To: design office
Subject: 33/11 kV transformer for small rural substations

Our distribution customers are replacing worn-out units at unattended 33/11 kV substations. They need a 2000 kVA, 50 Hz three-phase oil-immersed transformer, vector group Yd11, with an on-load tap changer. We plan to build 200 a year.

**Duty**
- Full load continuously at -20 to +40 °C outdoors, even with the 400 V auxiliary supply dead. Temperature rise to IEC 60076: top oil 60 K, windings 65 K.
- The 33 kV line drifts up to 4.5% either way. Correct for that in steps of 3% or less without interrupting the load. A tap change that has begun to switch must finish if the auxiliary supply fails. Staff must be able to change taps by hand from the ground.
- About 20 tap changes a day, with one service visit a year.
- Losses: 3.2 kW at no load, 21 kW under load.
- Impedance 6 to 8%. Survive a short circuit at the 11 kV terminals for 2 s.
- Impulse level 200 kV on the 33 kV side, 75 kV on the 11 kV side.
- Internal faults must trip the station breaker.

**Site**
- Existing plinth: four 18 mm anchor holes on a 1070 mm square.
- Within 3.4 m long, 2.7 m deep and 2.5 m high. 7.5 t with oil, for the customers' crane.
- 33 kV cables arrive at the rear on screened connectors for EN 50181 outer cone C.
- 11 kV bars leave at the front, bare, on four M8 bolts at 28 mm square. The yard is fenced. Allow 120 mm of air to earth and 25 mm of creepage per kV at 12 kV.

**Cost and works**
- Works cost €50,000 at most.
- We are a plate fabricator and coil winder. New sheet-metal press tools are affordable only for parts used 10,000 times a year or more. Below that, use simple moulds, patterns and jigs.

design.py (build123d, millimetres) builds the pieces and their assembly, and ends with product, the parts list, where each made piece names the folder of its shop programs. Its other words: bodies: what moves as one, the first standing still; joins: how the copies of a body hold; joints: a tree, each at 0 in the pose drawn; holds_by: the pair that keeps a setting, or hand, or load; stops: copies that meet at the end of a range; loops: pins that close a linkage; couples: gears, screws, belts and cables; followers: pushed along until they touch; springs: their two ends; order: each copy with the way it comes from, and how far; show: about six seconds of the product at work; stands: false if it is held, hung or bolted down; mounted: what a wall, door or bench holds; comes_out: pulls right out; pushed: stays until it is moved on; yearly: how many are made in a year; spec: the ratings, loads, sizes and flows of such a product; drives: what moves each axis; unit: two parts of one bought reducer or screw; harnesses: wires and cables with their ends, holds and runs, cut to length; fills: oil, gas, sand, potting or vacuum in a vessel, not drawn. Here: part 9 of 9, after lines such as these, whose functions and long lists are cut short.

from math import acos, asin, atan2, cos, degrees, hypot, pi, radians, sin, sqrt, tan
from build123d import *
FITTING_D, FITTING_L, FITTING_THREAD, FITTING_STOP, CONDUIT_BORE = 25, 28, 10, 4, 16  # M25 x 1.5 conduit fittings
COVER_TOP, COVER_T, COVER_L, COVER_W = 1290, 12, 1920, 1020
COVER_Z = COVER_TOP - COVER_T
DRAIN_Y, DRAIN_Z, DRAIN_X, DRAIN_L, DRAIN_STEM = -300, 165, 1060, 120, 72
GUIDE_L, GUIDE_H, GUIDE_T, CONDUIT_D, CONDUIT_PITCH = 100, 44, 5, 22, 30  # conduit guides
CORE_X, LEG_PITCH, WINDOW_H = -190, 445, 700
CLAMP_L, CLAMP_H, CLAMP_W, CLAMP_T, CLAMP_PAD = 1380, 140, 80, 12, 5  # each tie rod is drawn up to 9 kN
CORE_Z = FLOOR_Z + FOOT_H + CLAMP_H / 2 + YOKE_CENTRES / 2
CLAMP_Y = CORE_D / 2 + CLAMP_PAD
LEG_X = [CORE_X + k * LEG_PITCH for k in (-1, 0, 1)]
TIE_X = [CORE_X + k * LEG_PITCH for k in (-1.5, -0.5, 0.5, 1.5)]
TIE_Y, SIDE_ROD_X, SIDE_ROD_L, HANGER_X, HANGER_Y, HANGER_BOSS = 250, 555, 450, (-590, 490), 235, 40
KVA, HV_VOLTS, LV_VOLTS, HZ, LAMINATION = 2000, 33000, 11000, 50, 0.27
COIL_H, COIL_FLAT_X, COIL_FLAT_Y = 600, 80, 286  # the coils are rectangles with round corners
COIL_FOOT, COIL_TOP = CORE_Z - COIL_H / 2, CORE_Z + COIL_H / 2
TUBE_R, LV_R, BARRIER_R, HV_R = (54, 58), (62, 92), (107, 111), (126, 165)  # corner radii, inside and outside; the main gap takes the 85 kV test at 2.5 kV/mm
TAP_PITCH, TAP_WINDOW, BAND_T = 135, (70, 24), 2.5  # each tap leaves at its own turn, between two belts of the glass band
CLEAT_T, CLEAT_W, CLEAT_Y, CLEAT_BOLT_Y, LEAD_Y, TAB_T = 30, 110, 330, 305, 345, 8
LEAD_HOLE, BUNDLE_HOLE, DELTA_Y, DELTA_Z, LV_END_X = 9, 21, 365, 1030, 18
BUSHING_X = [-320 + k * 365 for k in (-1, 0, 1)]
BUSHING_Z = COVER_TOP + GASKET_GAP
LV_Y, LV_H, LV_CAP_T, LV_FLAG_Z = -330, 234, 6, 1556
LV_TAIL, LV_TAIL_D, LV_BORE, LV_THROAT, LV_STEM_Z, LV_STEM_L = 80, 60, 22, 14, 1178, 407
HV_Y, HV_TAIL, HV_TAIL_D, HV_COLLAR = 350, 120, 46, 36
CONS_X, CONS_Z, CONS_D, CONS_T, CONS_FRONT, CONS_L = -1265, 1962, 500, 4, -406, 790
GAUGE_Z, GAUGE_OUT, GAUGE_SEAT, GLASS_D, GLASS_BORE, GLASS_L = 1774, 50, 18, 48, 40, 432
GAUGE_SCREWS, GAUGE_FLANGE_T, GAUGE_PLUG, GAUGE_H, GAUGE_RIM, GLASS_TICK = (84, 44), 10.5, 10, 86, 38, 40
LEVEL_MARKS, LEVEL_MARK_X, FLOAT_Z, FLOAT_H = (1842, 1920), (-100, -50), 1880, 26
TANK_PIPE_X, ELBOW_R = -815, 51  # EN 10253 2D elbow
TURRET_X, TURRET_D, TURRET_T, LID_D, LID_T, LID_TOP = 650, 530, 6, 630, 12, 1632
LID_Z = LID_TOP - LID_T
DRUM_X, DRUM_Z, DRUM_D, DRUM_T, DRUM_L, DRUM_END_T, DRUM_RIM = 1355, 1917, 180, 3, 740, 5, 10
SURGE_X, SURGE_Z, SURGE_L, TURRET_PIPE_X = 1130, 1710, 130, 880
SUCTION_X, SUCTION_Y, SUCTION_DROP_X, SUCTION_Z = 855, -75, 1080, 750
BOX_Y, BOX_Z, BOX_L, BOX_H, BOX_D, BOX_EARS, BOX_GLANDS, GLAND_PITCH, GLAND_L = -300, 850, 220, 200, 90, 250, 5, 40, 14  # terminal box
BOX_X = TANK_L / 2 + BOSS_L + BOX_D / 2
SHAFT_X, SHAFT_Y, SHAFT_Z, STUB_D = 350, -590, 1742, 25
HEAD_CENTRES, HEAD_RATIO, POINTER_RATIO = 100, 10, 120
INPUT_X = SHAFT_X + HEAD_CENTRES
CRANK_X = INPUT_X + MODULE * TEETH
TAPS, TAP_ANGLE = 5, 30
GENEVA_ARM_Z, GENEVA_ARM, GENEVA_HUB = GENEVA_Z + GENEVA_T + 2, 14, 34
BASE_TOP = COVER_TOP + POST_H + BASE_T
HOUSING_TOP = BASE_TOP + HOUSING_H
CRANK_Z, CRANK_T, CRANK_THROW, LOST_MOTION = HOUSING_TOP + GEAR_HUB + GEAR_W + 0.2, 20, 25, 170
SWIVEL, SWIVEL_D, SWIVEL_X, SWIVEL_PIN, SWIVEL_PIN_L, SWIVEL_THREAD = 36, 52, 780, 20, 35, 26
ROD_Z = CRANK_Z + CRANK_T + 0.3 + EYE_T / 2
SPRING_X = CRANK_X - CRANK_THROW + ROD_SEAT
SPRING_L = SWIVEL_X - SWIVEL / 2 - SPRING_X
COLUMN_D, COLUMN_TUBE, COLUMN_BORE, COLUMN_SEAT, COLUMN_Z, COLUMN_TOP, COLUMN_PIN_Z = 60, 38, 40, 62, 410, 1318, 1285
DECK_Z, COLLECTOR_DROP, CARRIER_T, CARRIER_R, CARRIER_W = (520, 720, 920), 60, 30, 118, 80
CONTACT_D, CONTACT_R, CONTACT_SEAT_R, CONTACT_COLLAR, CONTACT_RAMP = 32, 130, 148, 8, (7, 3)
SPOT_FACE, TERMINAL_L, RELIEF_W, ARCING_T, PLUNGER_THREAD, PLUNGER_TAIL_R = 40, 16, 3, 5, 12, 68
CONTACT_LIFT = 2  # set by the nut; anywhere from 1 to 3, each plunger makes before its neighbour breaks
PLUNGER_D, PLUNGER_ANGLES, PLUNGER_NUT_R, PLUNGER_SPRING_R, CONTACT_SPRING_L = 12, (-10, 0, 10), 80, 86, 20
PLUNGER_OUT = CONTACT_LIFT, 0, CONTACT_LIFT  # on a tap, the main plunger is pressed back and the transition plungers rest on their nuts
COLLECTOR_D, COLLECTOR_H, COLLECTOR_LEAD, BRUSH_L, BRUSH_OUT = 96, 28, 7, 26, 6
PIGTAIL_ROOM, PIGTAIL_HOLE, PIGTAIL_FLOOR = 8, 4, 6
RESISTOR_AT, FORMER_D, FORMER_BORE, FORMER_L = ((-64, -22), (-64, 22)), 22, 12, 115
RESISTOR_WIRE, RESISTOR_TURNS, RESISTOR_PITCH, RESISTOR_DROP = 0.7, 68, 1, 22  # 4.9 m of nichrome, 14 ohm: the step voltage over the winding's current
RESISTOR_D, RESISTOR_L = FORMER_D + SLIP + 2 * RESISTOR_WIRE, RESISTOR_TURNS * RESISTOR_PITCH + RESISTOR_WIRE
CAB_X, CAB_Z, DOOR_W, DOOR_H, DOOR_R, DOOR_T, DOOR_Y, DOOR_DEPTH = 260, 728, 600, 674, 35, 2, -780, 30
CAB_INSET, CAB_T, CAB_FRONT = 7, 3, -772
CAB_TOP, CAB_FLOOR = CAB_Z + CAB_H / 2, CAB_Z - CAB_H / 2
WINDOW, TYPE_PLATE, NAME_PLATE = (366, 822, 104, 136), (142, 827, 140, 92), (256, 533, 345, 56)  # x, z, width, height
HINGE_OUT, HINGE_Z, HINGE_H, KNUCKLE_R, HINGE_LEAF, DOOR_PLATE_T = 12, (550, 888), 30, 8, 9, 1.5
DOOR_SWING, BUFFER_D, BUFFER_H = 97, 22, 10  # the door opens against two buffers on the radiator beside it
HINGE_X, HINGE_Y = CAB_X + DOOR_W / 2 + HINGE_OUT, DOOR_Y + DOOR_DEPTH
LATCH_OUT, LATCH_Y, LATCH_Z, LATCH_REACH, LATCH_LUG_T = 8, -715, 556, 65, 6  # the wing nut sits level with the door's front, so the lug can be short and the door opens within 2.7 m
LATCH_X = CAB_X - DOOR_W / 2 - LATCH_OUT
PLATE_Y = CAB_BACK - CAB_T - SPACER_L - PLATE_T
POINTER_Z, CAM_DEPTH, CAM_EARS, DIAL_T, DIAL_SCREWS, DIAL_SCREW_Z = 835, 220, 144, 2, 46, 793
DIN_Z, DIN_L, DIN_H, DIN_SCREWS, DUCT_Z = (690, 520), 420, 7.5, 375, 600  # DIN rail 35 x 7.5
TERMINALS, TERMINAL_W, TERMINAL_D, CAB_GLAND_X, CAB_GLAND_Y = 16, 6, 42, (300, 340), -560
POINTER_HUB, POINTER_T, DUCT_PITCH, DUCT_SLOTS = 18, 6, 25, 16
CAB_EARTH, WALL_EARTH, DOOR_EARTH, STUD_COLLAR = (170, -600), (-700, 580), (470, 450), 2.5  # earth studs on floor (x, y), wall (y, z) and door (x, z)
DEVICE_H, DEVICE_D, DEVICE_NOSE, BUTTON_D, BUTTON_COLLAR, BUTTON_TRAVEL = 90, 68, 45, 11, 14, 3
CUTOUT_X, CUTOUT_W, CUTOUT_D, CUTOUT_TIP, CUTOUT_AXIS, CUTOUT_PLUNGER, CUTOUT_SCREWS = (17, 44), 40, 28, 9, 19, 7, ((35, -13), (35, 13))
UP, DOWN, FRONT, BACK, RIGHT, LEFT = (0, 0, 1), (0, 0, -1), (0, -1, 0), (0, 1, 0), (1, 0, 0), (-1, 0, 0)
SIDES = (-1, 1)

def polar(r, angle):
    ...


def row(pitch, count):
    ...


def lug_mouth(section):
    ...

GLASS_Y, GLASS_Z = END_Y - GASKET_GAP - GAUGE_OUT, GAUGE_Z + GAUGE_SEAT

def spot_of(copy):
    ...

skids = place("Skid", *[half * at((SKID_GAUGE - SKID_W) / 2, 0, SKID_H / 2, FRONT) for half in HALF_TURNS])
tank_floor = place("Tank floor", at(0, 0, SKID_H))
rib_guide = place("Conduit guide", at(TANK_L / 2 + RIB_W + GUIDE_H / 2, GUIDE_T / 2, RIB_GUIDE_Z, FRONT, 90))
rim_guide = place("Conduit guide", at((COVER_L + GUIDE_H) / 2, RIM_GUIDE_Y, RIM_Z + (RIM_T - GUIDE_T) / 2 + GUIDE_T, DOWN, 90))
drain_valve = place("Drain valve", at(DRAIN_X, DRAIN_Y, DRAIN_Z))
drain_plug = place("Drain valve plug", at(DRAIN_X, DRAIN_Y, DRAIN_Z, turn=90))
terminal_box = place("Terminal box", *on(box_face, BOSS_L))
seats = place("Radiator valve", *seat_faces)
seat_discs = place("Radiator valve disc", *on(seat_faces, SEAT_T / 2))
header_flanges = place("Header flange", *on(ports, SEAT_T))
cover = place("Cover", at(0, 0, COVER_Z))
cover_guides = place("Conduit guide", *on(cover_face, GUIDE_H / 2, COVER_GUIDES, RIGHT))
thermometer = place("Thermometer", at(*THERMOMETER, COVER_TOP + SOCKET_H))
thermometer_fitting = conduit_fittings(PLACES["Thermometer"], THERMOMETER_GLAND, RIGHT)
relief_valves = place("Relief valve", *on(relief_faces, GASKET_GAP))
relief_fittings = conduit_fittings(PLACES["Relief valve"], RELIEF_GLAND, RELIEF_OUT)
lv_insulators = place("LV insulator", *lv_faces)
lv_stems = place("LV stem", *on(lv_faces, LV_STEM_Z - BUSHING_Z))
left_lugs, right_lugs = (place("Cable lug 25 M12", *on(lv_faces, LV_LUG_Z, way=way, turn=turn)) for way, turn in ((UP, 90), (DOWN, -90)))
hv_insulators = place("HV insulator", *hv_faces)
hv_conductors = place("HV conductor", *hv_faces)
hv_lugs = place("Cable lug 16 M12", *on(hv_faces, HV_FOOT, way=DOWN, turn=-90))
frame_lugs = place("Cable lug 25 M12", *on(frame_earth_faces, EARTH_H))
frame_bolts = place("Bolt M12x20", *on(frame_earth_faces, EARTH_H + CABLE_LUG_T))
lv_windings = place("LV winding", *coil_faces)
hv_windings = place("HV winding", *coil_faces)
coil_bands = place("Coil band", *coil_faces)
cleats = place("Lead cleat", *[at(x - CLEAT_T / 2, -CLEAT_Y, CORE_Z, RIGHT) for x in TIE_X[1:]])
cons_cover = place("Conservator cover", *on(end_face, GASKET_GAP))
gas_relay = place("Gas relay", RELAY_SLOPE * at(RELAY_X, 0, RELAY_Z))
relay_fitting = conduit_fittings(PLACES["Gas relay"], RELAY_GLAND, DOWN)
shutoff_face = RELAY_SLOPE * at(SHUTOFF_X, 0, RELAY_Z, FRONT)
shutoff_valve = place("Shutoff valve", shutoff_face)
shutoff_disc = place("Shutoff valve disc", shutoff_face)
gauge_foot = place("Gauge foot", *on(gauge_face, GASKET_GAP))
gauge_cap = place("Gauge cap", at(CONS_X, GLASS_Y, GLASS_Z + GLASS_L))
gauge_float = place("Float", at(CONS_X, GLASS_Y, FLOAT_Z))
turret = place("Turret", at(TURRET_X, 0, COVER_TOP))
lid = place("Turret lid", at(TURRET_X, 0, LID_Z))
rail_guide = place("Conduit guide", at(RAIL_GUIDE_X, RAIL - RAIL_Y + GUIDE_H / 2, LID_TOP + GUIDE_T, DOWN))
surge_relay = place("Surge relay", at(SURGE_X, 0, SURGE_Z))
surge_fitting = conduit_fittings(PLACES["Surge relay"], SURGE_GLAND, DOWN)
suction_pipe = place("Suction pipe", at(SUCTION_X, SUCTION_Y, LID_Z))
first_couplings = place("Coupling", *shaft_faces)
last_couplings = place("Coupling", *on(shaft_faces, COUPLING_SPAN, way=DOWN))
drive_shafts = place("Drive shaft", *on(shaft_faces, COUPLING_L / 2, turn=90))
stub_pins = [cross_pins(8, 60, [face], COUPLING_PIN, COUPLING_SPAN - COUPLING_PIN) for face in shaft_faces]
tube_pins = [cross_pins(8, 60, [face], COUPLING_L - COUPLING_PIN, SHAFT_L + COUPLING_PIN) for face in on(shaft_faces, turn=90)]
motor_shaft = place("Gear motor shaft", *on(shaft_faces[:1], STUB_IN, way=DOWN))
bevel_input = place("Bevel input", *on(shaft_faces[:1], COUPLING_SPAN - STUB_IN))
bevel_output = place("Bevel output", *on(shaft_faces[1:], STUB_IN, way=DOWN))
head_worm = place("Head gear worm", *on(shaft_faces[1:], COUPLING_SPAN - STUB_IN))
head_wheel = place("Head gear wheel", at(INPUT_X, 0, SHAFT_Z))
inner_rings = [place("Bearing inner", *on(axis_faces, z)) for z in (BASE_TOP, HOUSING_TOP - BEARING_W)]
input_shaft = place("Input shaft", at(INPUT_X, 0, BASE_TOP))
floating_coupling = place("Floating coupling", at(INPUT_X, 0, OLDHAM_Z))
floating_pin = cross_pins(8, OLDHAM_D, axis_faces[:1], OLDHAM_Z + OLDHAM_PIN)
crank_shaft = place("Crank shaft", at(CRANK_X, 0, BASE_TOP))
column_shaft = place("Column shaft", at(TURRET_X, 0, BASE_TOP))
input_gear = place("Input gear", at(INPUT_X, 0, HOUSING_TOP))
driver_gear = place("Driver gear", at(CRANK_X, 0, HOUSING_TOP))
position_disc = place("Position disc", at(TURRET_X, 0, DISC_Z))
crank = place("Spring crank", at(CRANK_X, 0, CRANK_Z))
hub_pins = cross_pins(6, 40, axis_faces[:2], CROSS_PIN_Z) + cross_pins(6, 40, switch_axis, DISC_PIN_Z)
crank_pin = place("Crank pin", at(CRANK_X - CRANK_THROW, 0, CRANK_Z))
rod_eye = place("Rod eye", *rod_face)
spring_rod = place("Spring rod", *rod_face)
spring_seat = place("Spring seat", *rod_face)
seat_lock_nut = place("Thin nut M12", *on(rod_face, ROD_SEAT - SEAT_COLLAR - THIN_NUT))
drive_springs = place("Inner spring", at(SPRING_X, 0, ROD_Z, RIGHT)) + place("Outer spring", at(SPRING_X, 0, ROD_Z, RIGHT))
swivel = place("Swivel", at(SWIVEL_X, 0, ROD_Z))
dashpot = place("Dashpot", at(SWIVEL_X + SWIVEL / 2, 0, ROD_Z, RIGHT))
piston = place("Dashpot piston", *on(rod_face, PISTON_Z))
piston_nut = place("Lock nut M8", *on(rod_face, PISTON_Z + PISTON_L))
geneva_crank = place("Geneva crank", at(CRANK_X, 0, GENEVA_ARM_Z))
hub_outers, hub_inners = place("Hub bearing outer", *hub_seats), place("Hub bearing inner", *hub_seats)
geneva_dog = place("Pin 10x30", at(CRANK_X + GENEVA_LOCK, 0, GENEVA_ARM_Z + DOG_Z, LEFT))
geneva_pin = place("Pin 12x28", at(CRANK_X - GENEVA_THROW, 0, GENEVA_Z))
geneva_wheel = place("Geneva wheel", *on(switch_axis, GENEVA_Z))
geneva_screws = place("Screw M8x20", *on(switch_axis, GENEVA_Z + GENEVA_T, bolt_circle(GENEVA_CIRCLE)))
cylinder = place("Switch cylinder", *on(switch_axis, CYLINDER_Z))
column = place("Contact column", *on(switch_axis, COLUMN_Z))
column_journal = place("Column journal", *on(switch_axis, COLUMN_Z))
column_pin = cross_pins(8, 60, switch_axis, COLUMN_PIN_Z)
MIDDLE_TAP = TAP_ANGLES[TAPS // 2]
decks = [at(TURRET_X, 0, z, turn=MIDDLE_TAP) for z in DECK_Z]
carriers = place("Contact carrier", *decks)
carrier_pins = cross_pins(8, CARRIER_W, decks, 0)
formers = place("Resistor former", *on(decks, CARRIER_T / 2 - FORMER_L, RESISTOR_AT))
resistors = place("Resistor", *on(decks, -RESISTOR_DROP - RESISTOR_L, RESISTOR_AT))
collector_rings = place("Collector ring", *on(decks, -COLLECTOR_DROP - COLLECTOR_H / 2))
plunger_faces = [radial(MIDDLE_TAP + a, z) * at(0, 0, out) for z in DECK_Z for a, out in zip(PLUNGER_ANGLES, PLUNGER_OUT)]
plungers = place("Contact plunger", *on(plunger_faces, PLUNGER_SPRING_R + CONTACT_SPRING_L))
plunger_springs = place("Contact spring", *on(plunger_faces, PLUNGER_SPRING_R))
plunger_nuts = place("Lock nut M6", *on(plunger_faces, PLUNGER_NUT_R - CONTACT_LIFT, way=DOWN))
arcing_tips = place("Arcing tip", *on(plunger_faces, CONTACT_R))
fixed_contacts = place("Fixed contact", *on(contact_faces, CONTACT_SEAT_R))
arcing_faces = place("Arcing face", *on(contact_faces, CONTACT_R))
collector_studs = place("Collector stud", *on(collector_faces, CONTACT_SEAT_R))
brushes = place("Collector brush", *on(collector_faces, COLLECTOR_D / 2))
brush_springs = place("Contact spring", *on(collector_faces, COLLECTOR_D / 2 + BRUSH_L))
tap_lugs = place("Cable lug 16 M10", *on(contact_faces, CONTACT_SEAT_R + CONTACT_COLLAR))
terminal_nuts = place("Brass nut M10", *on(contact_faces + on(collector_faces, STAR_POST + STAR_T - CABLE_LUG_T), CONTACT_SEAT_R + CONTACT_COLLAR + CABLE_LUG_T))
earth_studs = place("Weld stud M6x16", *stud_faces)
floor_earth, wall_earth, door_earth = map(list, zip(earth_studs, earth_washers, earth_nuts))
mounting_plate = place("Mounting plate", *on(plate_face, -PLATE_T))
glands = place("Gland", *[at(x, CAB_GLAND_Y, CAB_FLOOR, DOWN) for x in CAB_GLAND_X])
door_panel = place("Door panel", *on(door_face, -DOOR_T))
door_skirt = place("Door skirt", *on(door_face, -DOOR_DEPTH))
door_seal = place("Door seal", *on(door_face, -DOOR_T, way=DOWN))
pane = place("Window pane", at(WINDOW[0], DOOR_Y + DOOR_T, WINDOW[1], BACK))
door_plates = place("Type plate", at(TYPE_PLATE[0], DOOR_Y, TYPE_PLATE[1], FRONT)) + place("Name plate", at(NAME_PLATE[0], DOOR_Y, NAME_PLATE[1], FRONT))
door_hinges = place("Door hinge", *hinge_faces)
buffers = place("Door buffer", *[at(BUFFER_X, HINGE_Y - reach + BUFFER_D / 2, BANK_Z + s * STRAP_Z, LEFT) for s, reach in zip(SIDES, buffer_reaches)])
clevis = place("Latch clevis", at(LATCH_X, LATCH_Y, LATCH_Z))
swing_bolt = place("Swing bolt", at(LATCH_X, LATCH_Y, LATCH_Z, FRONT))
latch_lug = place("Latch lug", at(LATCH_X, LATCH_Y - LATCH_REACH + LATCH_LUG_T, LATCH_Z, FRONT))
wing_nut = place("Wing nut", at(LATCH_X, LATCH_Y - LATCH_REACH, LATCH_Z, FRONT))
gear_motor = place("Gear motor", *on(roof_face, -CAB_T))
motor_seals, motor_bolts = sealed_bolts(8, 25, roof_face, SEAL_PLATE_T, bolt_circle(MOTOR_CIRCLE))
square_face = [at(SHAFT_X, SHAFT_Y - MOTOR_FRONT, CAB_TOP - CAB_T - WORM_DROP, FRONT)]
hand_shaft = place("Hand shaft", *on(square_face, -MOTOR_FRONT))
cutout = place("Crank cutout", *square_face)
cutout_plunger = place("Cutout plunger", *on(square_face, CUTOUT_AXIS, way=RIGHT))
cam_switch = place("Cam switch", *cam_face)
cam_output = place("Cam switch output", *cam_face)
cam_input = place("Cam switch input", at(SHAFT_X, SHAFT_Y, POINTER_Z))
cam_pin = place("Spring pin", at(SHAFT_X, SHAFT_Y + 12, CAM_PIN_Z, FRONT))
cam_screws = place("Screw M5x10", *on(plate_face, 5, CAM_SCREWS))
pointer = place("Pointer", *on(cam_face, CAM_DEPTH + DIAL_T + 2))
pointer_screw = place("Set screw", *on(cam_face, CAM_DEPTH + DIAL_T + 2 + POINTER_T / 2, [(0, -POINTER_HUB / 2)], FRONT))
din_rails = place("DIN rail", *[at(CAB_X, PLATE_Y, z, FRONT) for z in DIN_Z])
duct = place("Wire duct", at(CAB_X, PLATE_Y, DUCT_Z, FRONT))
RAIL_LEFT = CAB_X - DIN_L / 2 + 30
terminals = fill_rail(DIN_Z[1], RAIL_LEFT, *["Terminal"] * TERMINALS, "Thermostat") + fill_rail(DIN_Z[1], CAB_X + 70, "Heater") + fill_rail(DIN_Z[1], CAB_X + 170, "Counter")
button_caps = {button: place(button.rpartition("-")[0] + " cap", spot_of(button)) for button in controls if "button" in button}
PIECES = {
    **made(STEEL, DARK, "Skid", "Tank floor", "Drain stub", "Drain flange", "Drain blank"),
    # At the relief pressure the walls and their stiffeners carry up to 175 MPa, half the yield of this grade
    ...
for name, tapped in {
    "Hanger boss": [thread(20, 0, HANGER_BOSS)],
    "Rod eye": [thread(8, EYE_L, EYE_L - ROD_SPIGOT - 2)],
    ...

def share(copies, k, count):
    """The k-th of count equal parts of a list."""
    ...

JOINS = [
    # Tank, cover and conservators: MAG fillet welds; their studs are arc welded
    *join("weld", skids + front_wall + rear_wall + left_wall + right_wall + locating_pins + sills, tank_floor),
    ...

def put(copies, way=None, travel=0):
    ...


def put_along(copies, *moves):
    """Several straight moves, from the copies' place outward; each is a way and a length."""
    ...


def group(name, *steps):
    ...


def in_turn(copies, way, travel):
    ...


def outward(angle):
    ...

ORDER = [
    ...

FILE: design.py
    group("door", put(door_panel), put(door_skirt, BACK, 20), put(door_hinges, RIGHT, 20), put(latch_lug, LEFT, 20), *in_turn(door_earth, BACK, 40),
          put(door_seal + pane, BACK, 50), put(door_plates, FRONT, 20)),
    {**put_along("door", (UP, 35), (FRONT, 350)), "turn": {"at": (HINGE_X, HINGE_Y, 0), "axis": UP, "angle": 90}},
    put(wing_nut, FRONT, 320), put(buffers, LEFT, 50),
]


def lead_end(copy, by, point, out, **more):
    return {"on": copy, "by": by, "at": point, "out": out, **more}


def lug_end(stud, lug):
    """A lead that is crimped into its lug."""
    spot, (section, screw) = Plane(spot_of(lug)), lug.rpartition("-")[0].split()[-2:]
    return lead_end(stud, f"ring {screw}", tuple(spot.from_local_coords(lug_mouth(int(section)))), tuple(spot.y_dir), drawn=lug)


def cleat_holds(start, y, z):
    """The cleats that a lead passes between x = start and the tap changer."""
    return {f"cleat {k + 1}": {"by": cleats[k], "at": (x, -y, z), "along": RIGHT} for k, x in enumerate(TIE_X[1:]) if x > start}


def spaced(holds, length):
    return [item for hold in holds for item in (length, hold)][1:]


def dressed(*way):
    return {"via": list(way), "dressed": True}


def tap_leads(k):
    """Five leads, each from its own turn of a winding's tap layer to that phase's deck of fixed contacts."""
    x, face, z = LEG_X[k], -COIL_FLAT_Y / 2 - HV_R[1], DECK_Z[k]
    holds = cleat_holds(x, LEAD_Y, z)
    levels = [CORE_Z - step for step in row(TAP_PITCH, TAPS)]
    tails, tapes = [], {}
    for n, (level, (length, *beyond)) in enumerate(zip(levels, TAP_TAILS[k]), 1):
        # A long lead lies close to its coil, behind the other phases' bundles, and the longest are taped to the band
        aside = 25 + abs(z - level) / 10
        y = -COIL_FLAT_Y / 2 - sqrt((HV_R[1] + 7) ** 2 - max(aside - COIL_FLAT_X / 2, 0) ** 2)
        way = [(x + aside, v, level + (z - level) * part) for v, part in ((face - 7, 0.2), (y, 0.65))] * (abs(z - level) > TAP_PITCH)
        if beyond:
            tapes[f"tape {n}"] = {"by": "tape", "on": coil_bands[k], "at": way.pop(), "along": UP}
            way += [f"tape {n}", *beyond]
        tails.append(dressed(f"turn{n}", length, *way, "gather"))
    round_tie_rod = [(TIE_X[-1] + 85, -TIE_Y, z + 30), (TIE_X[-1] + 45, -TIE_Y + 110, z + 85)]
    return {
        "name": f"Tap leads {PHASES[k]}",
        "after": terminal_nuts[-1],
        "ends": {**{f"turn{n + 1}": lead_end(hv_windings[k], "solder", (x - 20, face, level), outward(-20)) for n, level in enumerate(levels)},
                 **{f"tap{n + 1}": lug_end(fixed_contacts[k * TAPS + n], tap_lugs[k * TAPS + n]) for n in range(TAPS)}},
        "holds": {**holds, **tapes, "gather": {"at": (TIE_X[k + 1] - 50, -LEAD_Y, z), "along": RIGHT}, "fan": {"at": (TIE_X[-1] + 40, -LEAD_Y, z), "along": RIGHT}},
        "runs": [*tails, {"via": ["gather", 50, *spaced(holds, LEG_PITCH + 1), 40, "fan"], "cover": "brown tape"},
                 dressed("fan", TAP_FAN[0], *round_tie_rod, "tap1"), *[["fan", length, f"tap{n}"] for n, length in enumerate(TAP_FAN[1:], 2)]],
        "wires": [[f"{PHASES[k]}{n + 1}", f"turn{n + 1}.1", f"tap{n + 1}.1", *HV_LEAD] for n in range(TAPS)],
    }


def line_lead(k):
    """From a cone bushing to the start of its winding, on the innermost layer."""
    start = lead_end(hv_windings[k], "solder", (LEG_X[k], COIL_FLAT_Y / 2 + HV_R[0] + 4, COIL_TOP), (0, *polar(1, 45)))
    return {"name": f"Line lead {PHASES[k]}", "after": terminal_nuts[-1], "ends": {"cone": lug_end(hv_conductors[k], hv_lugs[k]), "coil": start},
            "runs": [["cone", LINE_LEADS[k], "coil"]], "wires": [[PHASES[k], "cone.1", "coil.1", *HV_LEAD]]}


def delta_leads(k):
    """A corner of the delta: from a porcelain bushing to the start of its own winding, and to the finish of the one before. Each is joined to its strip as the coil is wound."""
    def lead(name, lug, coil, side, radius, way, holds=None):
        x = LEG_X[coil] + side * LV_END_X
        end = lead_end(lv_windings[coil], "solder", (x, -COIL_FLAT_Y / 2 - radius, COIL_TOP), (0, *polar(1, 105)), after=lv_windings[coil])
        way += [(x, inner_y, COIL_TOP + 100)] * (not holds) + [(x, inner_y, under_clamp)]
        return {"name": f"LV {name} {PHASES[k]}", "after": terminal_nuts[-1], "ends": {"stem": lug_end(lv_stems[k], lug), "coil": end}, "holds": holds or {},
                "runs": [dressed("stem", *way, "coil")], "wires": [[f"LV {PHASES[k]}", "stem.1", "coil.1", *LV_LEAD]]}

    inner_y, under_clamp = -CLAMP_Y - CLAMP_W - 35, COIL_TOP + 36  # where two leads cross, one keeps to this plane and the other to the cleats' holes
    start, finish = (k, -1, LV_R[0] + 5), (k - 1, 1, LV_R[1] - 5)
    if k:
        return [lead("start", right_lugs[k], *start, [LV_STARTS[k]]), lead("finish", left_lugs[k], *finish, [LV_FINISHES[k], (BUSHING_X[k] - 110, inner_y, LV_STEM_Z)])]
    holds = dict(list(cleat_holds(LEG_X[0], DELTA_Y, DELTA_Z).items())[:-1])
    across = [LV_FINISHES[k], (BUSHING_X[k] + 110, -DELTA_Y, LV_STEM_Z - 10), *spaced(holds, LEG_PITCH + 1), 372, (LEG_X[-1], -DELTA_Y, under_clamp)]
    return [lead("start", left_lugs[k], *start, [LV_STARTS[k], (BUSHING_X[k] - 70, inner_y, LV_STEM_Z - 40)]), lead("finish", right_lugs[k], *finish, across, holds)]


def in_guide(guide, lane):
    """A conduit's hold in one of a guide's three holes."""
    spot = Plane(spot_of(guide))
    return {"by": guide, "at": tuple(spot.from_local_coords((lane * CONDUIT_PITCH, 0, GUIDE_T / 2))), "along": tuple(spot.z_dir)}


def trip_cable(name, unit, fitting, gland, way, lane=0, alarm=False, **ties):
    """A flexible conduit from a protective device to a gland of the terminal box; way lists its lengths, points, guides and ties."""
    seat = Plane(spot_of(fitting))
    out = tuple(seat.z_dir)
    grip = {fitting: {"by": fitting, "at": tuple(seat.offset(FITTING_L - 8).origin), "along": out}}
    box = (BOX_X, BOX_Y + row(GLAND_PITCH, BOX_GLANDS)[gland], BOX_Z + BOX_H / 2 + GLAND_L)
    return {
        "name": name,
        "ends": {"unit": lead_end(unit, "lead", tuple(seat.offset(-FITTING_THREAD - 2).origin), out), "box": lead_end(terminal_box[0], "screw", box, UP)},
        "holds": grip | {hold: ties.get(hold) or in_guide(hold, lane) for hold in way if isinstance(hold, str)},
        "runs": [["unit", 33, fitting], {"via": [fitting, *way, "box"], "cover": f"grey conduit {CONDUIT_BORE}", "dressed": True}],
        "wires": [["TRIP", "unit.1", "box.1", "1.5 mm2 brown", 0.5], [name.upper(), "unit.2", "box.2", "1.5 mm2 black", 0.5], ["PE", "unit.3", "box.3", "1.5 mm2 green-yellow"],
                  *[["ALARM", "unit.4", "box.4", "1.5 mm2 grey", 0.5], [f"{name.upper()} ALARM", "unit.5", "box.5", "1.5 mm2 white", 0.5]] * alarm],
    }


def station_cable(conduits):
    """Takes every circuit of the protective devices from the terminal box to the station's breaker and annunciator."""
    nets, z = dict.fromkeys(wire[0] for conduit in conduits for wire in conduit["wires"]), BOX_Z - BOX_H / 2 - GLAND_L
    cores = [[net, str(n), str(n), "green-yellow" if net == "PE" else "black", 0.5] for n, net in enumerate(nets, 1)]
    return {
        "name": "Station",
        "ends": {"box": lead_end(terminal_box[0], "screw", (BOX_X, BOX_Y, z), DOWN), "site": {"by": "open", "at": (BOX_X, BOX_Y, z - 100), "out": UP}},
        "runs": [["box", 100, "site"]],
        "cables": [{"kind": f"{len(cores)}x1.5 cable", "d": 14, "from": "box", "to": "site", "cores": cores}],
    }


def device_end(copy, side, reach=45):
    """The upper or lower terminals of a device on a rail."""
    x, y, z = spot_of(copy).position
    return lead_end(copy, "ferrule", (x, y - (22 if reach == 45 else 10), z + side[2] * reach), side, row=RIGHT, pitch=12)


def earth_end(stud, out):
    """A ring lug on the collar of an earth stud."""
    face = Plane(spot_of(stud)).offset(STUD_COLLAR)
    return lead_end(stud, "ring M6", tuple(face.origin), out, row=tuple(face.z_dir))


def three_phase(nets, start, end, order=(1, 2, 3)):
    return [[net, f"{start}.{n}", f"{end}.{m}", "1.5 mm2 black", 0.7] for n, (net, m) in enumerate(zip(nets, order), 1)]


def in_duct(x):
    return {"at": (x, PLATE_Y - 22, DUCT_Z), "along": RIGHT}

def deck_leads(k):
    """On the column: a braid from the main plunger to the collector ring, and each transition plunger to that ring through its resistor."""
    deck = Plane(decks[k])

    def end(copy, point, out, by="solder"):
        return lead_end(copy, by, tuple(deck.from_local_coords(point)), tuple(Vector(out).rotate(Axis.Z, MIDDLE_TAP)))

    def lead(name, first, last, size, *way, **holds):
        return {"name": f"{name} {PHASES[k]}", "after": carrier_pins[k], "ends": {"a": first, "b": last}, "holds": holds, "runs": [["a", *way, "b"]],
                "wires": [[name.upper(), "a.1", "b.1", *size]]}

    tail, land, brief = PLUNGER_TAIL_R + 2, COLLECTOR_D / 2 - COLLECTOR_LEAD - 4, ["1.5 mm2 PTFE white"]  # the resistors carry current for 50 ms only
    first, main, last = share(plungers, k, len(DECK_Z))
    ring_top = end(collector_rings[k], (land, 0, COLLECTOR_H / 2 - COLLECTOR_DROP), UP)
    leads = [lead("Braid", end(main, (tail, 0, -3), DOWN), ring_top, ["6 mm2 flex PTFE brown", HV_LEAD[1]], 61)]
    for n, (s, plunger, resistor, (x, y)) in enumerate(zip(SIDES, (first, last), share(resistors, k, len(DECK_Z)), RESISTOR_AT), 1):
        top, foot = (end(resistor, (x + RESISTOR_D / 2, y, -RESISTOR_DROP - drop), RIGHT, "weld") for drop in (RESISTOR_WIRE / 2, RESISTOR_L - RESISTOR_WIRE / 2))
        ring_foot = end(collector_rings[k], (*polar(land, s * 140), -COLLECTOR_DROP - COLLECTOR_H / 2), DOWN)
        # Glass tape, wound round lead and column and varnished
        tape = {"by": "tape", "on": column[0], "at": tuple(deck.from_local_coords((0, s * (COLUMN_D / 2 + 1.5), -CARRIER_T))), "along": outward(MIDDLE_TAP + 180)}
        leads += [lead(f"Transition {n}", end(plunger, (*polar(tail + CONTACT_LIFT, s * PLUNGER_ANGLES[-1]), -3), DOWN), top, brief, 97, "tape", 53, tape=tape),
                  lead(f"Return {n}", foot, ring_foot, brief, 36)]
    return leads


def brush_lead(k):
    """A slack pigtail takes the current from the brush, through its spring, to the stud; its bare end is soldered into the small hole, which that closes."""
    back, end = spot_of(brush_springs[k]).position, Plane(spot_of(collector_studs[k])).offset(PIGTAIL_FLOOR).origin
    ends = {"brush": lead_end(brushes[k], "solder", tuple(back), FRONT, after=brushes[k]), "stud": lead_end(collector_studs[k], "solder", tuple(end), BACK)}
    return {"name": f"Pigtail {PHASES[k]}", "after": collector_studs[k], "ends": ends, "runs": [["brush", (end - back).length + 3, "stud"]],
            "wires": [["PIGTAIL", "brush.1", "stud.1", "6 mm2 flex PTFE white", HV_LEAD[1]]]}


def terminal_bridge(net, first, last, level, length, colour):
    """A plug-in wire bridge between the fronts of two terminals."""
    ends = {f"x{n + 1}": lead_end(terminals[n], "spring", tuple(Plane(spot_of(terminals[n])).from_local_coords((0, level, TERMINAL_D))), FRONT) for n in (first, last)}
    a, b = ends
    return {"name": f"{net} bridge", "after": motor_bolts[-1], "ends": ends, "runs": [[a, length, b]], "wires": [[net, f"{a}.1", f"{b}.1", f"1.5 mm2 {colour}", 0.5]]}


def control_loom():
    """The 230 V wires: each unit's enter the duct by the nearest slot and join the loom just right of it."""
    ends = {"cam": lead_end(cam_switch[0], "screw", (WINDOW[0] + 58, PLATE_Y - 40, POINTER_Z - 40), RIGHT, row=UP, pitch=4),
            "crank": lead_end(cutout[0], "screw", tuple(square_face[0].position + (sum(CUTOUT_X) / 2, -CUTOUT_D / 2, -CUTOUT_W / 2)), DOWN, row=RIGHT, pitch=6)}
    bases = {f"base {k}": {"by": "glue", "on": mounting_plate[0], "at": (CAB_X + DIN_L / 2 + 25, PLATE_Y - 6, z), "along": UP} for k, z in enumerate((DIN_Z[0], POINTER_Z), 1)}
    bases["base 3"] = {"by": "glue", "on": cam_switch[0], "at": (WINDOW[0] + 45, SHAFT_Y - 10, POINTER_Z + 66), "along": FRONT}
    holds, branches = {}, []
    for name, copy in sorted(CONTROL_UNITS.items(), key=lambda unit: spot_of(unit[1]).position.X):
        x, y, z = spot_of(copy).position
        side, reach = (DOWN if z > DUCT_Z else UP), (28 if copy in terminals[:TERMINALS] else 45)
        slot = min((CAB_X + u for u in row(DUCT_PITCH, DUCT_SLOTS)), key=lambda u: abs(u - x))
        hold = f"slot {slot:.0f}"
        ends[name] = lead_end(copy, "screw", (x, y - 10, z + side[2] * reach), side, row=RIGHT, pitch=5)
        holds[hold] = {"at": (slot + DUCT_PITCH / 2, PLATE_Y - 11, DUCT_Z), "along": RIGHT}
        branches.append([name, abs(z - DUCT_Z) - reach + 9, (slot, PLATE_Y - 18, DUCT_Z - side[2] * 20), hold])
    loom = list(holds)
    return {
        "name": "Control",
        "after": cam_screws[-1],
        "ends": ends,
        "holds": holds | bases,
        "runs": [*[{"via": [a, holds[b]["at"][0] - holds[a]["at"][0], b], "in": duct[0]} for a, b in zip(loom, loom[1:])], *branches,
                 {"via": [loom[-1], 105, "base 1", 150, "cam"], "cover": "spiral"}, {"via": ["base 1", 147, "base 2", 150, "base 3", 125, "crank"], "cover": "spiral"}],
        "wires": [[net, a, b, f"1 mm2 {'blue' if net == 'N' else 'red'}", 0.3] for net, pins in CONTROL_NETS.items() for a, b in zip(pins, pins[1:])],
    }


def site_cable(name, cores, gland, first, drop, rise, run, *tails):
    """A cable that comes in by a gland, runs that far under the lower rail, and ends on a row of terminals; then its lengths."""
    x, z = CAB_GLAND_X[gland], DIN_Z[1] - drop
    return {
        "name": name,
        "after": motor_bolts[-1],
        "ends": {"site": {"by": "open", "at": (x, CAB_GLAND_Y, CAB_FLOOR - 30), "out": UP},
                 "jacket": {"by": "strip", "at": (RAIL_LEFT + first * TERMINAL_W + 60, PLATE_Y - 25, z), "along": LEFT},
                 **{f"x{n + 1}": device_end(terminals[first + n], DOWN, 28) for n in range(len(cores))}},
        "holds": {"gland": {"by": glands[gland], "at": (x, CAB_GLAND_Y, CAB_FLOOR - 10), "along": UP},
                  "tie base": {"by": "glue", "on": mounting_plate[0], "at": (x - 75, PLATE_Y - 5, z), "along": LEFT}},
        "runs": [["site", 20, "gland", rise, "tie base", run, "jacket"], *[["jacket", length, f"x{n}"] for n, length in enumerate(tails, 1)]],
        "cables": [{"kind": f"{len(cores)}x1.5 cable", "d": 9, "from": "site", "to": "jacket", "cores": [[net, str(n), str(n), colour, 1] for n, (net, colour) in enumerate(cores.items(), 1)]}],
        "wires": [[net, f"jacket.{n}", f"x{n}.1", f"1.5 mm2 {colour}", 1] for n, (net, colour) in enumerate(cores.items(), 1)],
    }


SUPPLY = {"L1": "brown", "L2": "black", "L3": "grey", "N": "blue", "PE": "green-yellow"}
SENSING, SENSING_TERMINAL = {"U1": "brown", "U2": "black", "I1": "grey", "I2": "white"}, 9  # 100 V and 1 A from the LV board's instrument transformers
CONTROL_UNITS = {"live": terminals[7], "neutral": terminals[15], "breaker": "Control breaker-1", "k1": "Contactor-1", "k2": "Contactor-2", "step": "Step relay-1",
                 "stop": "Stop button-1", "up": "Push button-1", "down": "Push button-2", "regulator": "Voltage regulator-1", "thermostat": "Thermostat-1", "heater": "Heater-1",
                 "mode": "Mode switch-1", "counter": "Counter-1", **{net.lower(): terminals[n] for n, net in enumerate(SENSING, SENSING_TERMINAL)}}
# The mode switch feeds either the buttons or the regulator's output contacts, or neither; the stop button stays in until it is twisted free.
# A command passes the step relay, the end limit and the other contactor's break contact; the cam's run contact holds it until the tap is reached.
CONTROL_NETS = {
    "L1": ["live.1", "breaker.1"],
    "230V": ["thermostat.1", "breaker.2", "crank.1"],
    "NO CRANK": ["crank.2", "stop.1"],
    "READY": ["step.1", "stop.2", "regulator.1", "mode.1", "cam.1"],
    "LOCAL": ["up.1", "down.1", "mode.2"],
    "AUTO": ["regulator.9", "mode.3"],
    "RAISE": ["step.2", "up.2", "regulator.2"],
    "LOWER": ["step.3", "down.2", "regulator.3"],
    "RUNNING": ["step.4", "counter.1", "cam.2"],
    "RAISE STEP": ["step.5", "cam.3"],
    "LOWER STEP": ["step.6", "cam.4"],
    "RAISE FREE": ["k2.1", "cam.5"],
    "LOWER FREE": ["k1.1", "cam.6"],
    "K1 COIL": ["k2.2", "k1.3"],
    "K2 COIL": ["k1.2", "k2.3"],
    "HEAT": ["thermostat.2", "heater.1"],
    "N": ["neutral.1", "k1.4", "k2.4", "step.7", "heater.2", "regulator.4", "counter.2"],
    **{net: [f"{net.lower()}.1", f"regulator.{n}"] for n, net in enumerate(SENSING, 5)},
}
PHASES = "CBA"  # from the left; A, B, C as seen from the HV side
HV_LEAD, LV_LEAD = ("16 mm2 brown", 35), ("25 mm2 brown", 61)  # size and amperes; the leads' crepe paper is drawn as a jacket
# Cut lengths, by phase and tap; a taped lead has two
TAP_TAILS = ([309, 187], [380], [274], [196], [240]), ([327], [213], [206], [312], [418]), ([196], [237], [364], [296, 183], [387, 214])
TAP_FAN, LINE_LEADS, LV_STARTS, LV_FINISHES = (322, 255, 270, 350, 445), (255, 275, 320), (372, 325, 372), (304, 446, 385)
# Supplies: 33 kV 35 A from the grid at the three cones; 11 kV 105 A leaves at the LV flags.
# Auxiliary 400 V 1 A by the cabinet's glands: motor breaker and two contactors to the gear motor and its brake;
# 230 V by the control breaker to thermostat and heater, and through the hand crank's cutout and the stop button to regulator, buttons, step relay and cam switch.
# The contacts of both relays, both relief valves and the thermometer go to the terminal box, and on by the station's cable, which also feeds them.
CONDUITS = [
    trip_cable("Switch relief", relief_valves[1], relief_fittings[1], 0, [340, *rail_guide, 382, *rim_guide, 332], lane=-1),
    trip_cable("Surge relay", surge_relay[0], surge_fitting[0], 1, [575, (1180, SUCTION_Y, 1570), (1155, SUCTION_Y, 1350), "pipe", 410, (1050, -240, 1100)],
               pipe={"tie": suction_pipe[0], "at": (SUCTION_DROP_X + 25, SUCTION_Y, 1200), "along": DOWN}),
    trip_cable("Thermometer", thermometer[0], thermometer_fitting[0], 2, [615, (1075, 340, 1350), (1050, 170, 1190), *rib_guide, 390], lane=1, alarm=True),
    trip_cable("Tank relief", relief_valves[0], relief_fittings[0], 3,
               [355, (610, 330, 1420), *spaced(cover_guides[4:], 158), 515, (1045, 310, 1312), (1020, 160, 1140), *rib_guide, 340]),
    trip_cable("Gas relay", gas_relay[0], relay_fitting[0], 4,
               [370, *spaced(cover_guides[:4], 348), 560, (460, 235, 1312), (560, 285, 1312), *spaced(cover_guides[4:], 158),
                485, (1020, 280, 1312), (990, 150, 1105), *rib_guide, 290], lane=-1, alarm=True),
]
HARNESSES = [
    *[harness for k in range(len(PHASES)) for harness in (tap_leads(k), line_lead(k), *delta_leads(k), *deck_leads(k), brush_lead(k))],
    *CONDUITS,
    station_cable(CONDUITS),
    site_cable("Supply", SUPPLY, 0, 0, 75, 115, 90, 85, 80, 75, 70, 90),
    site_cable("Sensing", SENSING, 1, SENSING_TERMINAL, 60, 124, 77, 75, 70, 61, 55),
    {
        "name": "Frame earth",
        "after": frame_bolts[-1],
        "ends": {"clamp": lug_end(frame_bolts[0], frame_lugs[0]), "cover": lug_end(frame_bolts[1], frame_lugs[1])},
        "runs": [["clamp", 144, "cover"]],
        "wires": [["PE", "clamp.1", "cover.1", "25 mm2 flex PTFE green-yellow"]],
    },
    {
        "name": "Cabinet earth",
        "after": motor_bolts[-1],
        "ends": {"terminal": device_end(terminals[6], DOWN, 28), "stud": earth_end(earth_studs[0], LEFT)},
        "runs": [["terminal", 130, "stud"]],
        "wires": [["PE", "terminal.1", "stud.1", "2.5 mm2 green-yellow"]],
    },
    {
        "name": "Door earth",
        "after": motor_bolts[-1],
        "ends": {"wall": earth_end(earth_studs[1], DOWN), "door": earth_end(earth_studs[2], UP)},
        "runs": [["wall", 260, (480, -690, 520), "door"]],
        "wires": [["PE", "wall.1", "door.1", "4 mm2 flex green-yellow"]],
    },
    terminal_bridge("L1", 0, 7, 12, 80, "brown"), terminal_bridge("N", 3, 15, -12, 120, "blue"), terminal_bridge("PE", 4, 6, 0, 75, "green-yellow"),
    control_loom(),
    {
        "name": "Motor feed",
        "after": terminals[-1],
        "ends": {**{f"x{n + 1}": device_end(terminals[n], UP, 28) for n in range(3)}, "breaker": device_end("Motor breaker-1", DOWN)},
        "holds": {"duct": {"at": (RAIL_LEFT + 17, PLATE_Y - 24, DUCT_Z), "along": UP}},
        "runs": [*[[f"x{n + 1}", 52, "duct"] for n in range(3)], ["duct", 43, "breaker"]],
        "wires": [[f"L{n}", f"x{n}.1", f"breaker.{n}", "1.5 mm2 black", 0.7] for n in (1, 2, 3)],
    },
    {
        "name": "Contactor links",
        "after": terminals[-1],
        "ends": {"breaker": device_end("Motor breaker-1", UP), "raise": device_end("Contactor-1", UP), "lower": device_end("Contactor-2", UP)},
        "runs": [["breaker", 85, "raise"], ["raise", 61, "lower"]],
        "wires": three_phase(("T1", "T2", "T3"), "breaker", "raise") + three_phase(("T1", "T2", "T3"), "raise", "lower"),
    },
    {
        "name": "Motor",
        "after": motor_bolts[-1],
        "ends": {"raise": device_end("Contactor-1", DOWN), "lower": device_end("Contactor-2", DOWN), "earth": device_end(terminals[4], UP, 28),
                 "motor": lead_end(gear_motor[0], "screw", (SHAFT_X - 150, SHAFT_Y - 106, CAB_TOP - CAB_T - 108), DOWN, row=RIGHT, pitch=4)},
        "holds": {"duct 1": in_duct(RAIL_LEFT + 50), "duct 2": in_duct(RAIL_LEFT - 20)},
        "runs": [["lower", 112, "duct 1", 75, "duct 2"], ["raise", 70, "duct 1"], ["earth", 80, "duct 2"],
                 {"via": ["duct 2", 495, (0, PLATE_Y - 40, DIN_Z[0]), "motor"], "cover": "spiral"}],
        "wires": three_phase("UVW", "raise", "motor") + three_phase("UVW", "raise", "lower", (3, 2, 1)) + [["PE", "earth.1", "motor.4", "1.5 mm2 green-yellow"]],
    },
]


def hinge(name, moves, point, axis, limits=None, parent="frame", **more):
    return {"name": name, "type": "hinge", "on": parent, "moves": moves, "at": point, "axis": axis, **({"range": limits} if limits else {}), **more}


def pressed(name, height, axis):
    """The stroke of a bought switch's button or plunger, which its own spring returns."""
    point = tuple(Plane(spot_of(BUTTONS[name][0])).from_local_coords((0, 0, height)))
    return {"name": name, "type": "slide", "on": "frame", "moves": name, "at": point, "axis": axis, "range": [0, BUTTON_TRAVEL], "holds_by": BUTTONS[name]}


def on_plunger(n, radius):
    return tuple(Plane(plunger_faces[n]).from_local_coords((0, 0, radius)))


def wipe(n, name):
    """A contact plunger's stroke in its carrier, from pressed back by a fixed contact to resting on its nut."""
    out, angle = PLUNGER_OUT[n % len(PLUNGER_OUT)], PLUNGER_ANGLES[n % len(PLUNGER_ANGLES)]
    return {"name": name, "type": "slide", "on": "column", "moves": name, "at": on_plunger(n, CONTACT_R), "axis": outward(MIDDLE_TAP + angle), "range": [-out, CONTACT_LIFT - out]}


CONTACTS = [f"{kind} contact {phase}" for phase in PHASES for kind in ("left", "main", "right")]
WIPES = [wipe(n, name) for n, name in enumerate(CONTACTS)]
TAP_TURN, LATCH_TURNS = 360 * HEAD_RATIO, 360 * 4
BUTTONS = {f"{name} button": [*cap, button] for name, (button, cap) in zip(("stop", "raise", "lower"), button_caps.items())} | {"crank cutout": cutout_plunger + cutout}
FLOAT_RANGE = [GLASS_Z - FLOAT_Z, GLASS_Z + GLASS_L - GAUGE_PLUG - FLOAT_H - FLOAT_Z]
THROTTLES = {f"radiator valve {k}": list(pair) for k, pair in enumerate(zip(seat_discs, seats), 1)}
product = {
    "name": "Oil-immersed transformer 2000 kVA with on-load tap changer",
    "yearly": 200,
    "pieces": PIECES,
    "bodies": {
        "frame": tank_floor,
        "vertical shaft": motor_shaft + [first_couplings[0], drive_shafts[0], last_couplings[0]] + stub_pins[0] + tube_pins[0] + bevel_input + cam_input + cam_pin,
        "horizontal shaft": bevel_output + [first_couplings[1], drive_shafts[1], last_couplings[1]] + stub_pins[1] + tube_pins[1] + head_worm,
        "worm wheel": head_wheel,
        "hand shaft": hand_shaft,
        "input shaft": input_shaft + input_gear + floating_coupling + floating_pin + [hub_pins[0], inner_rings[0][0], inner_rings[1][0]],
        "driver gear": driver_gear,
        "crank": crank_shaft + crank + crank_pin + geneva_dog + hub_inners + [hub_pins[1], inner_rings[0][1], inner_rings[1][1]],
        "geneva crank": geneva_crank + geneva_pin + hub_outers,
        "swivel": swivel + dashpot,
        "spring rod": spring_rod + rod_eye + spring_seat + seat_lock_nut + piston + piston_nut,
        "column": column + column_shaft + column_journal + column_pin + geneva_wheel + geneva_screws + position_disc + carriers + carrier_pins + formers + resistors + collector_rings
        + [hub_pins[2], inner_rings[0][2], inner_rings[1][2]],
        **{name: [plungers[n], arcing_tips[n], plunger_nuts[n]] for n, name in enumerate(CONTACTS)},
        "pointer": cam_output + pointer + pointer_screw,
        "door": door_panel + door_skirt + door_seal + pane + door_plates + door_hinges + latch_lug + door_earth,
        "swing bolt": swing_bolt,
        "wing nut": wing_nut,
        "drain plug": drain_plug,
        "shutoff disc": shutoff_disc,
        **{name: pair[:1] for name, pair in THROTTLES.items()},
        "float": gauge_float,
        **{name: pair[:1] for name, pair in BUTTONS.items()},
    },
    "joins": JOINS,
    "joints": [
        hinge("tap drive", "vertical shaft", (SHAFT_X, SHAFT_Y, CAB_TOP), DOWN, row((TAPS - 1) * TAP_TURN, 2)),
        hinge("hand shaft", "hand shaft", tuple(square_face[0].position), FRONT),
        hinge("crank", "crank", (CRANK_X, 0, BASE_TOP), UP),
        hinge("driver gear", "driver gear", (CRANK_X, 0, HOUSING_TOP), UP),
        hinge("geneva crank", "geneva crank", (CRANK_X, 0, GENEVA_ARM_Z), UP),
        hinge("input shaft", "input shaft", (INPUT_X, 0, BASE_TOP), UP),
        hinge("worm wheel", "worm wheel", (INPUT_X, 0, SHAFT_Z), UP),
        hinge("horizontal shaft", "horizontal shaft", (SHAFT_X, 0, SHAFT_Z), BACK),
        hinge("pointer", "pointer", (WINDOW[0], PLATE_Y - CAM_DEPTH, POINTER_Z), FRONT),
        hinge("selector", "column", (TURRET_X, 0, BASE_TOP), UP, row((TAPS - 1) * TAP_ANGLE, 2)),
        *WIPES,
        hinge("swivel", "swivel", (SWIVEL_X, 0, ROD_Z), UP),
        {"name": "spring rod", "type": "slide", "on": "swivel", "moves": "spring rod", "at": (SWIVEL_X, 0, ROD_Z), "axis": RIGHT, "range": [0, 2 * CRANK_THROW]},
        {"name": "wing nut", "type": "screw", "on": "swing bolt", "moves": "wing nut", "at": (LATCH_X, LATCH_Y - LATCH_REACH, LATCH_Z), "axis": FRONT, "pitch": 1.25,
         "range": [0, 5400], "comes_out": True},
        hinge("swing bolt", "swing bolt", (LATCH_X, LATCH_Y, LATCH_Z), DOWN, [0, 90], after={"wing nut": LATCH_TURNS}, holds_by="hand"),
        hinge("door", "door", (HINGE_X, HINGE_Y, HINGE_Z[0]), UP, [0, DOOR_SWING], after={"wing nut": LATCH_TURNS, "swing bolt": 90}, holds_by="hand"),
        hinge("drain valve", "drain plug", (DRAIN_X, DRAIN_Y, DRAIN_Z), DOWN, [0, 90], holds_by=drain_valve + drain_plug),
        hinge("shutoff valve", "shutoff disc", tuple(shutoff_face.position), FRONT, [0, 90], holds_by=shutoff_valve + shutoff_disc),
        *[hinge(name, name, tuple(spot_of(pair[0]).position), tuple(-Plane(spot_of(pair[0])).x_dir), [0, 90], holds_by=pair) for name, pair in THROTTLES.items()],
        {"name": "float", "type": "slide", "on": "frame", "moves": "float", "at": (CONS_X, GLASS_Y, FLOAT_Z), "axis": UP, "range": FLOAT_RANGE, "holds_by": "load"},
        *[pressed(name, DEVICE_D, BACK) for name in list(BUTTONS)[:-1]],
        pressed("crank cutout", CUTOUT_X[0], RIGHT),
    ],
    "stops": [
        {"joint": "door", "at": DOOR_SWING, "between": door_panel + buffers[1:]},
        *[{"joint": joint["name"], "at": joint["range"][1], "between": [plunger_nuts[n], carriers[n // len(PLUNGER_ANGLES)]]} for n, joint in enumerate(WIPES)],
        {"joint": "swing bolt", "at": 90, "between": swing_bolt + clevis},
        *[{"joint": "drain valve", "at": end, "between": drain_plug + drain_valve} for end in (0, 90)],
        *[{"joint": "shutoff valve", "at": end, "between": shutoff_disc + shutoff_valve} for end in (0, 90)],
        *[{"joint": name, "at": end, "between": pair} for name, pair in THROTTLES.items() for end in (0, 90)],
        *[{"joint": "float", "at": end, "between": gauge_float + stop} for end, stop in zip(FLOAT_RANGE, (gauge_foot, gauge_cap))],
        *[{"joint": name, "at": end, "between": pair} for name, pair in BUTTONS.items() for end in (0, BUTTON_TRAVEL)],
    ],
    "couples": [
        {"follows": "hand shaft", "drive": "tap drive", "ratio": 1, "between": hand_shaft + motor_shaft, "unit": True},
        {"follows": "pointer", "drive": "tap drive", "ratio": -1 / POINTER_RATIO, "between": cam_output + cam_input, "unit": True},
        {"follows": "horizontal shaft", "drive": "tap drive", "ratio": -1, "between": bevel_output + bevel_input, "unit": True},
        {"follows": "worm wheel", "drive": "horizontal shaft", "ratio": 1 / HEAD_RATIO, "between": head_wheel + head_worm, "unit": True},
        {"follows": "input shaft", "drive": "worm wheel", "ratio": 1, "between": floating_coupling + head_wheel},
        {"follows": "driver gear", "drive": "input shaft", "ratio": -1, "between": driver_gear + input_gear},
        # In each step the crank waits 85 degrees for the driver's catch, is pushed to dead centre, and is thrown ahead by the springs. Its mean motion is given
        {"follows": "crank", "drive": "driver gear", "ratio": 1, "between": crank_pin + driver_gear},
    ],
    "followers": [
        {"joint": "geneva crank", "between": geneva_crank + geneva_dog, "pushed": True},
        {"joint": "selector", "between": geneva_wheel + geneva_pin, "pushed": True},
        *[{"joint": name, "between": [arcing_tips[n], *share(arcing_faces, n // len(PLUNGER_ANGLES), len(DECK_Z))], "toward": 1} for n, name in enumerate(CONTACTS)],
    ],
    "loops": [{"between": ["spring rod", "crank"], "at": (CRANK_X - CRANK_THROW, 0, ROD_Z), "axis": UP}],
    "springs": [{"copy": spring, "from": ["spring rod", (SPRING_X, 0, ROD_Z)], "to": ["swivel", (SPRING_X + SPRING_L, 0, ROD_Z)]} for spring in drive_springs]
    + [{"copy": plunger_springs[n], "from": ["column", on_plunger(n, PLUNGER_SPRING_R)], "to": [name, on_plunger(n, PLUNGER_SPRING_R + CONTACT_SPRING_L)]}
       for n, name in enumerate(CONTACTS)],
    # The gear motor's torque limiter slips at 7 N m, so neither motor nor hand crank can force the end stop; the springs take 2 N m here
    "drives": [{"joint": "tap drive", "by": gear_motor + motor_shaft, "rated": 7, "peak": 7, "speed": 720, "brake": True}],
    "fills": [{"in": tank_floor[0], "of": "mineral oil", "litres": 1500}, {"in": cylinder[0], "of": "mineral oil", "litres": 50},
              {"in": turret[0], "of": "mineral oil", "litres": 65}],
    "stands": False,
    "mounted": skids,  # bolted to the plinth through the four holes
    "harnesses": HARNESSES,
    "order": ORDER,
    "show": [
        {"move": {"wing nut": LATCH_TURNS}, "seconds": 0.6},
        {"move": {"swing bolt": 90}, "seconds": 0.4},
        {"move": {"door": DOOR_SWING}, "seconds": 1.2},
        *[step for tap in (1, 2) for step in ({"move": {"raise button": BUTTON_TRAVEL}, "seconds": 0.2}, {"move": {"raise button": 0}, "seconds": 0.2},
                                              {"move": {"tap drive": TAP_TURN * tap, "float": 100 * tap}, "seconds": 1.8, "steady": True})],
    ],
    "spec": {
        "volts": HV_VOLTS, "amps": 35, "hz": HZ, "watts_lost": 21150, "cooling": "ONAN",
        "bil_kv": 200,  # of the 33 kV side, which lies in oil and screened connectors; the 11 kV side and its porcelain are of the 12 kV class, 75 kV
        "grams": 6200000,
        "size": [3020, 2380, 2270],
        "ka": 0.54,  # through fault on the HV side; 1.6 kA on the LV side
        "loads": [{"in": vessel, "bar": 0.55} for vessel in cover + cons_cover + lid],  # the relief valves' setting
        "hot": {"Heater-1": 85, **dict.fromkeys(resistors, 200)},  # the resistors only for an instant, after a tap change at full load
        "flows": [
            {"of": "oil", "bar": 0.55, "in": (TANK_PIPE_X, 0, COVER_Z + 5), "out": (CONS_X, 0, CONS_Z - CONS_D / 2 + 20), "bore": 20,
             "open": {"shutoff valve": 0}, "shut": {"shutoff valve": 90}},
            {"of": "oil", "bar": 0.55, "in": (TURRET_PIPE_X, 0, LID_Z + 5), "out": (DRUM_X, 0, DRUM_Z - DRUM_D / 2 + 10), "bore": 25},
        ],
        "mates": [
            [lv_insulators[1], "bushing 24/250", (BUSHING_X[1], LV_Y, COVER_TOP), DOWN],  # one seat serves 12 to 36 kV
            [cover[0], "tank hole 24/250", (BUSHING_X[1], LV_Y, COVER_TOP), UP],
            [hv_insulators[1], "cone C", (BUSHING_X[1], HV_Y, BUSHING_Z + HV_COLLAR), UP],
            [header_flanges[4], "radiator"],
            [seats[4], "radiator seat"],
            [din_rails[0], "DIN rail"],
        ],
    },
}
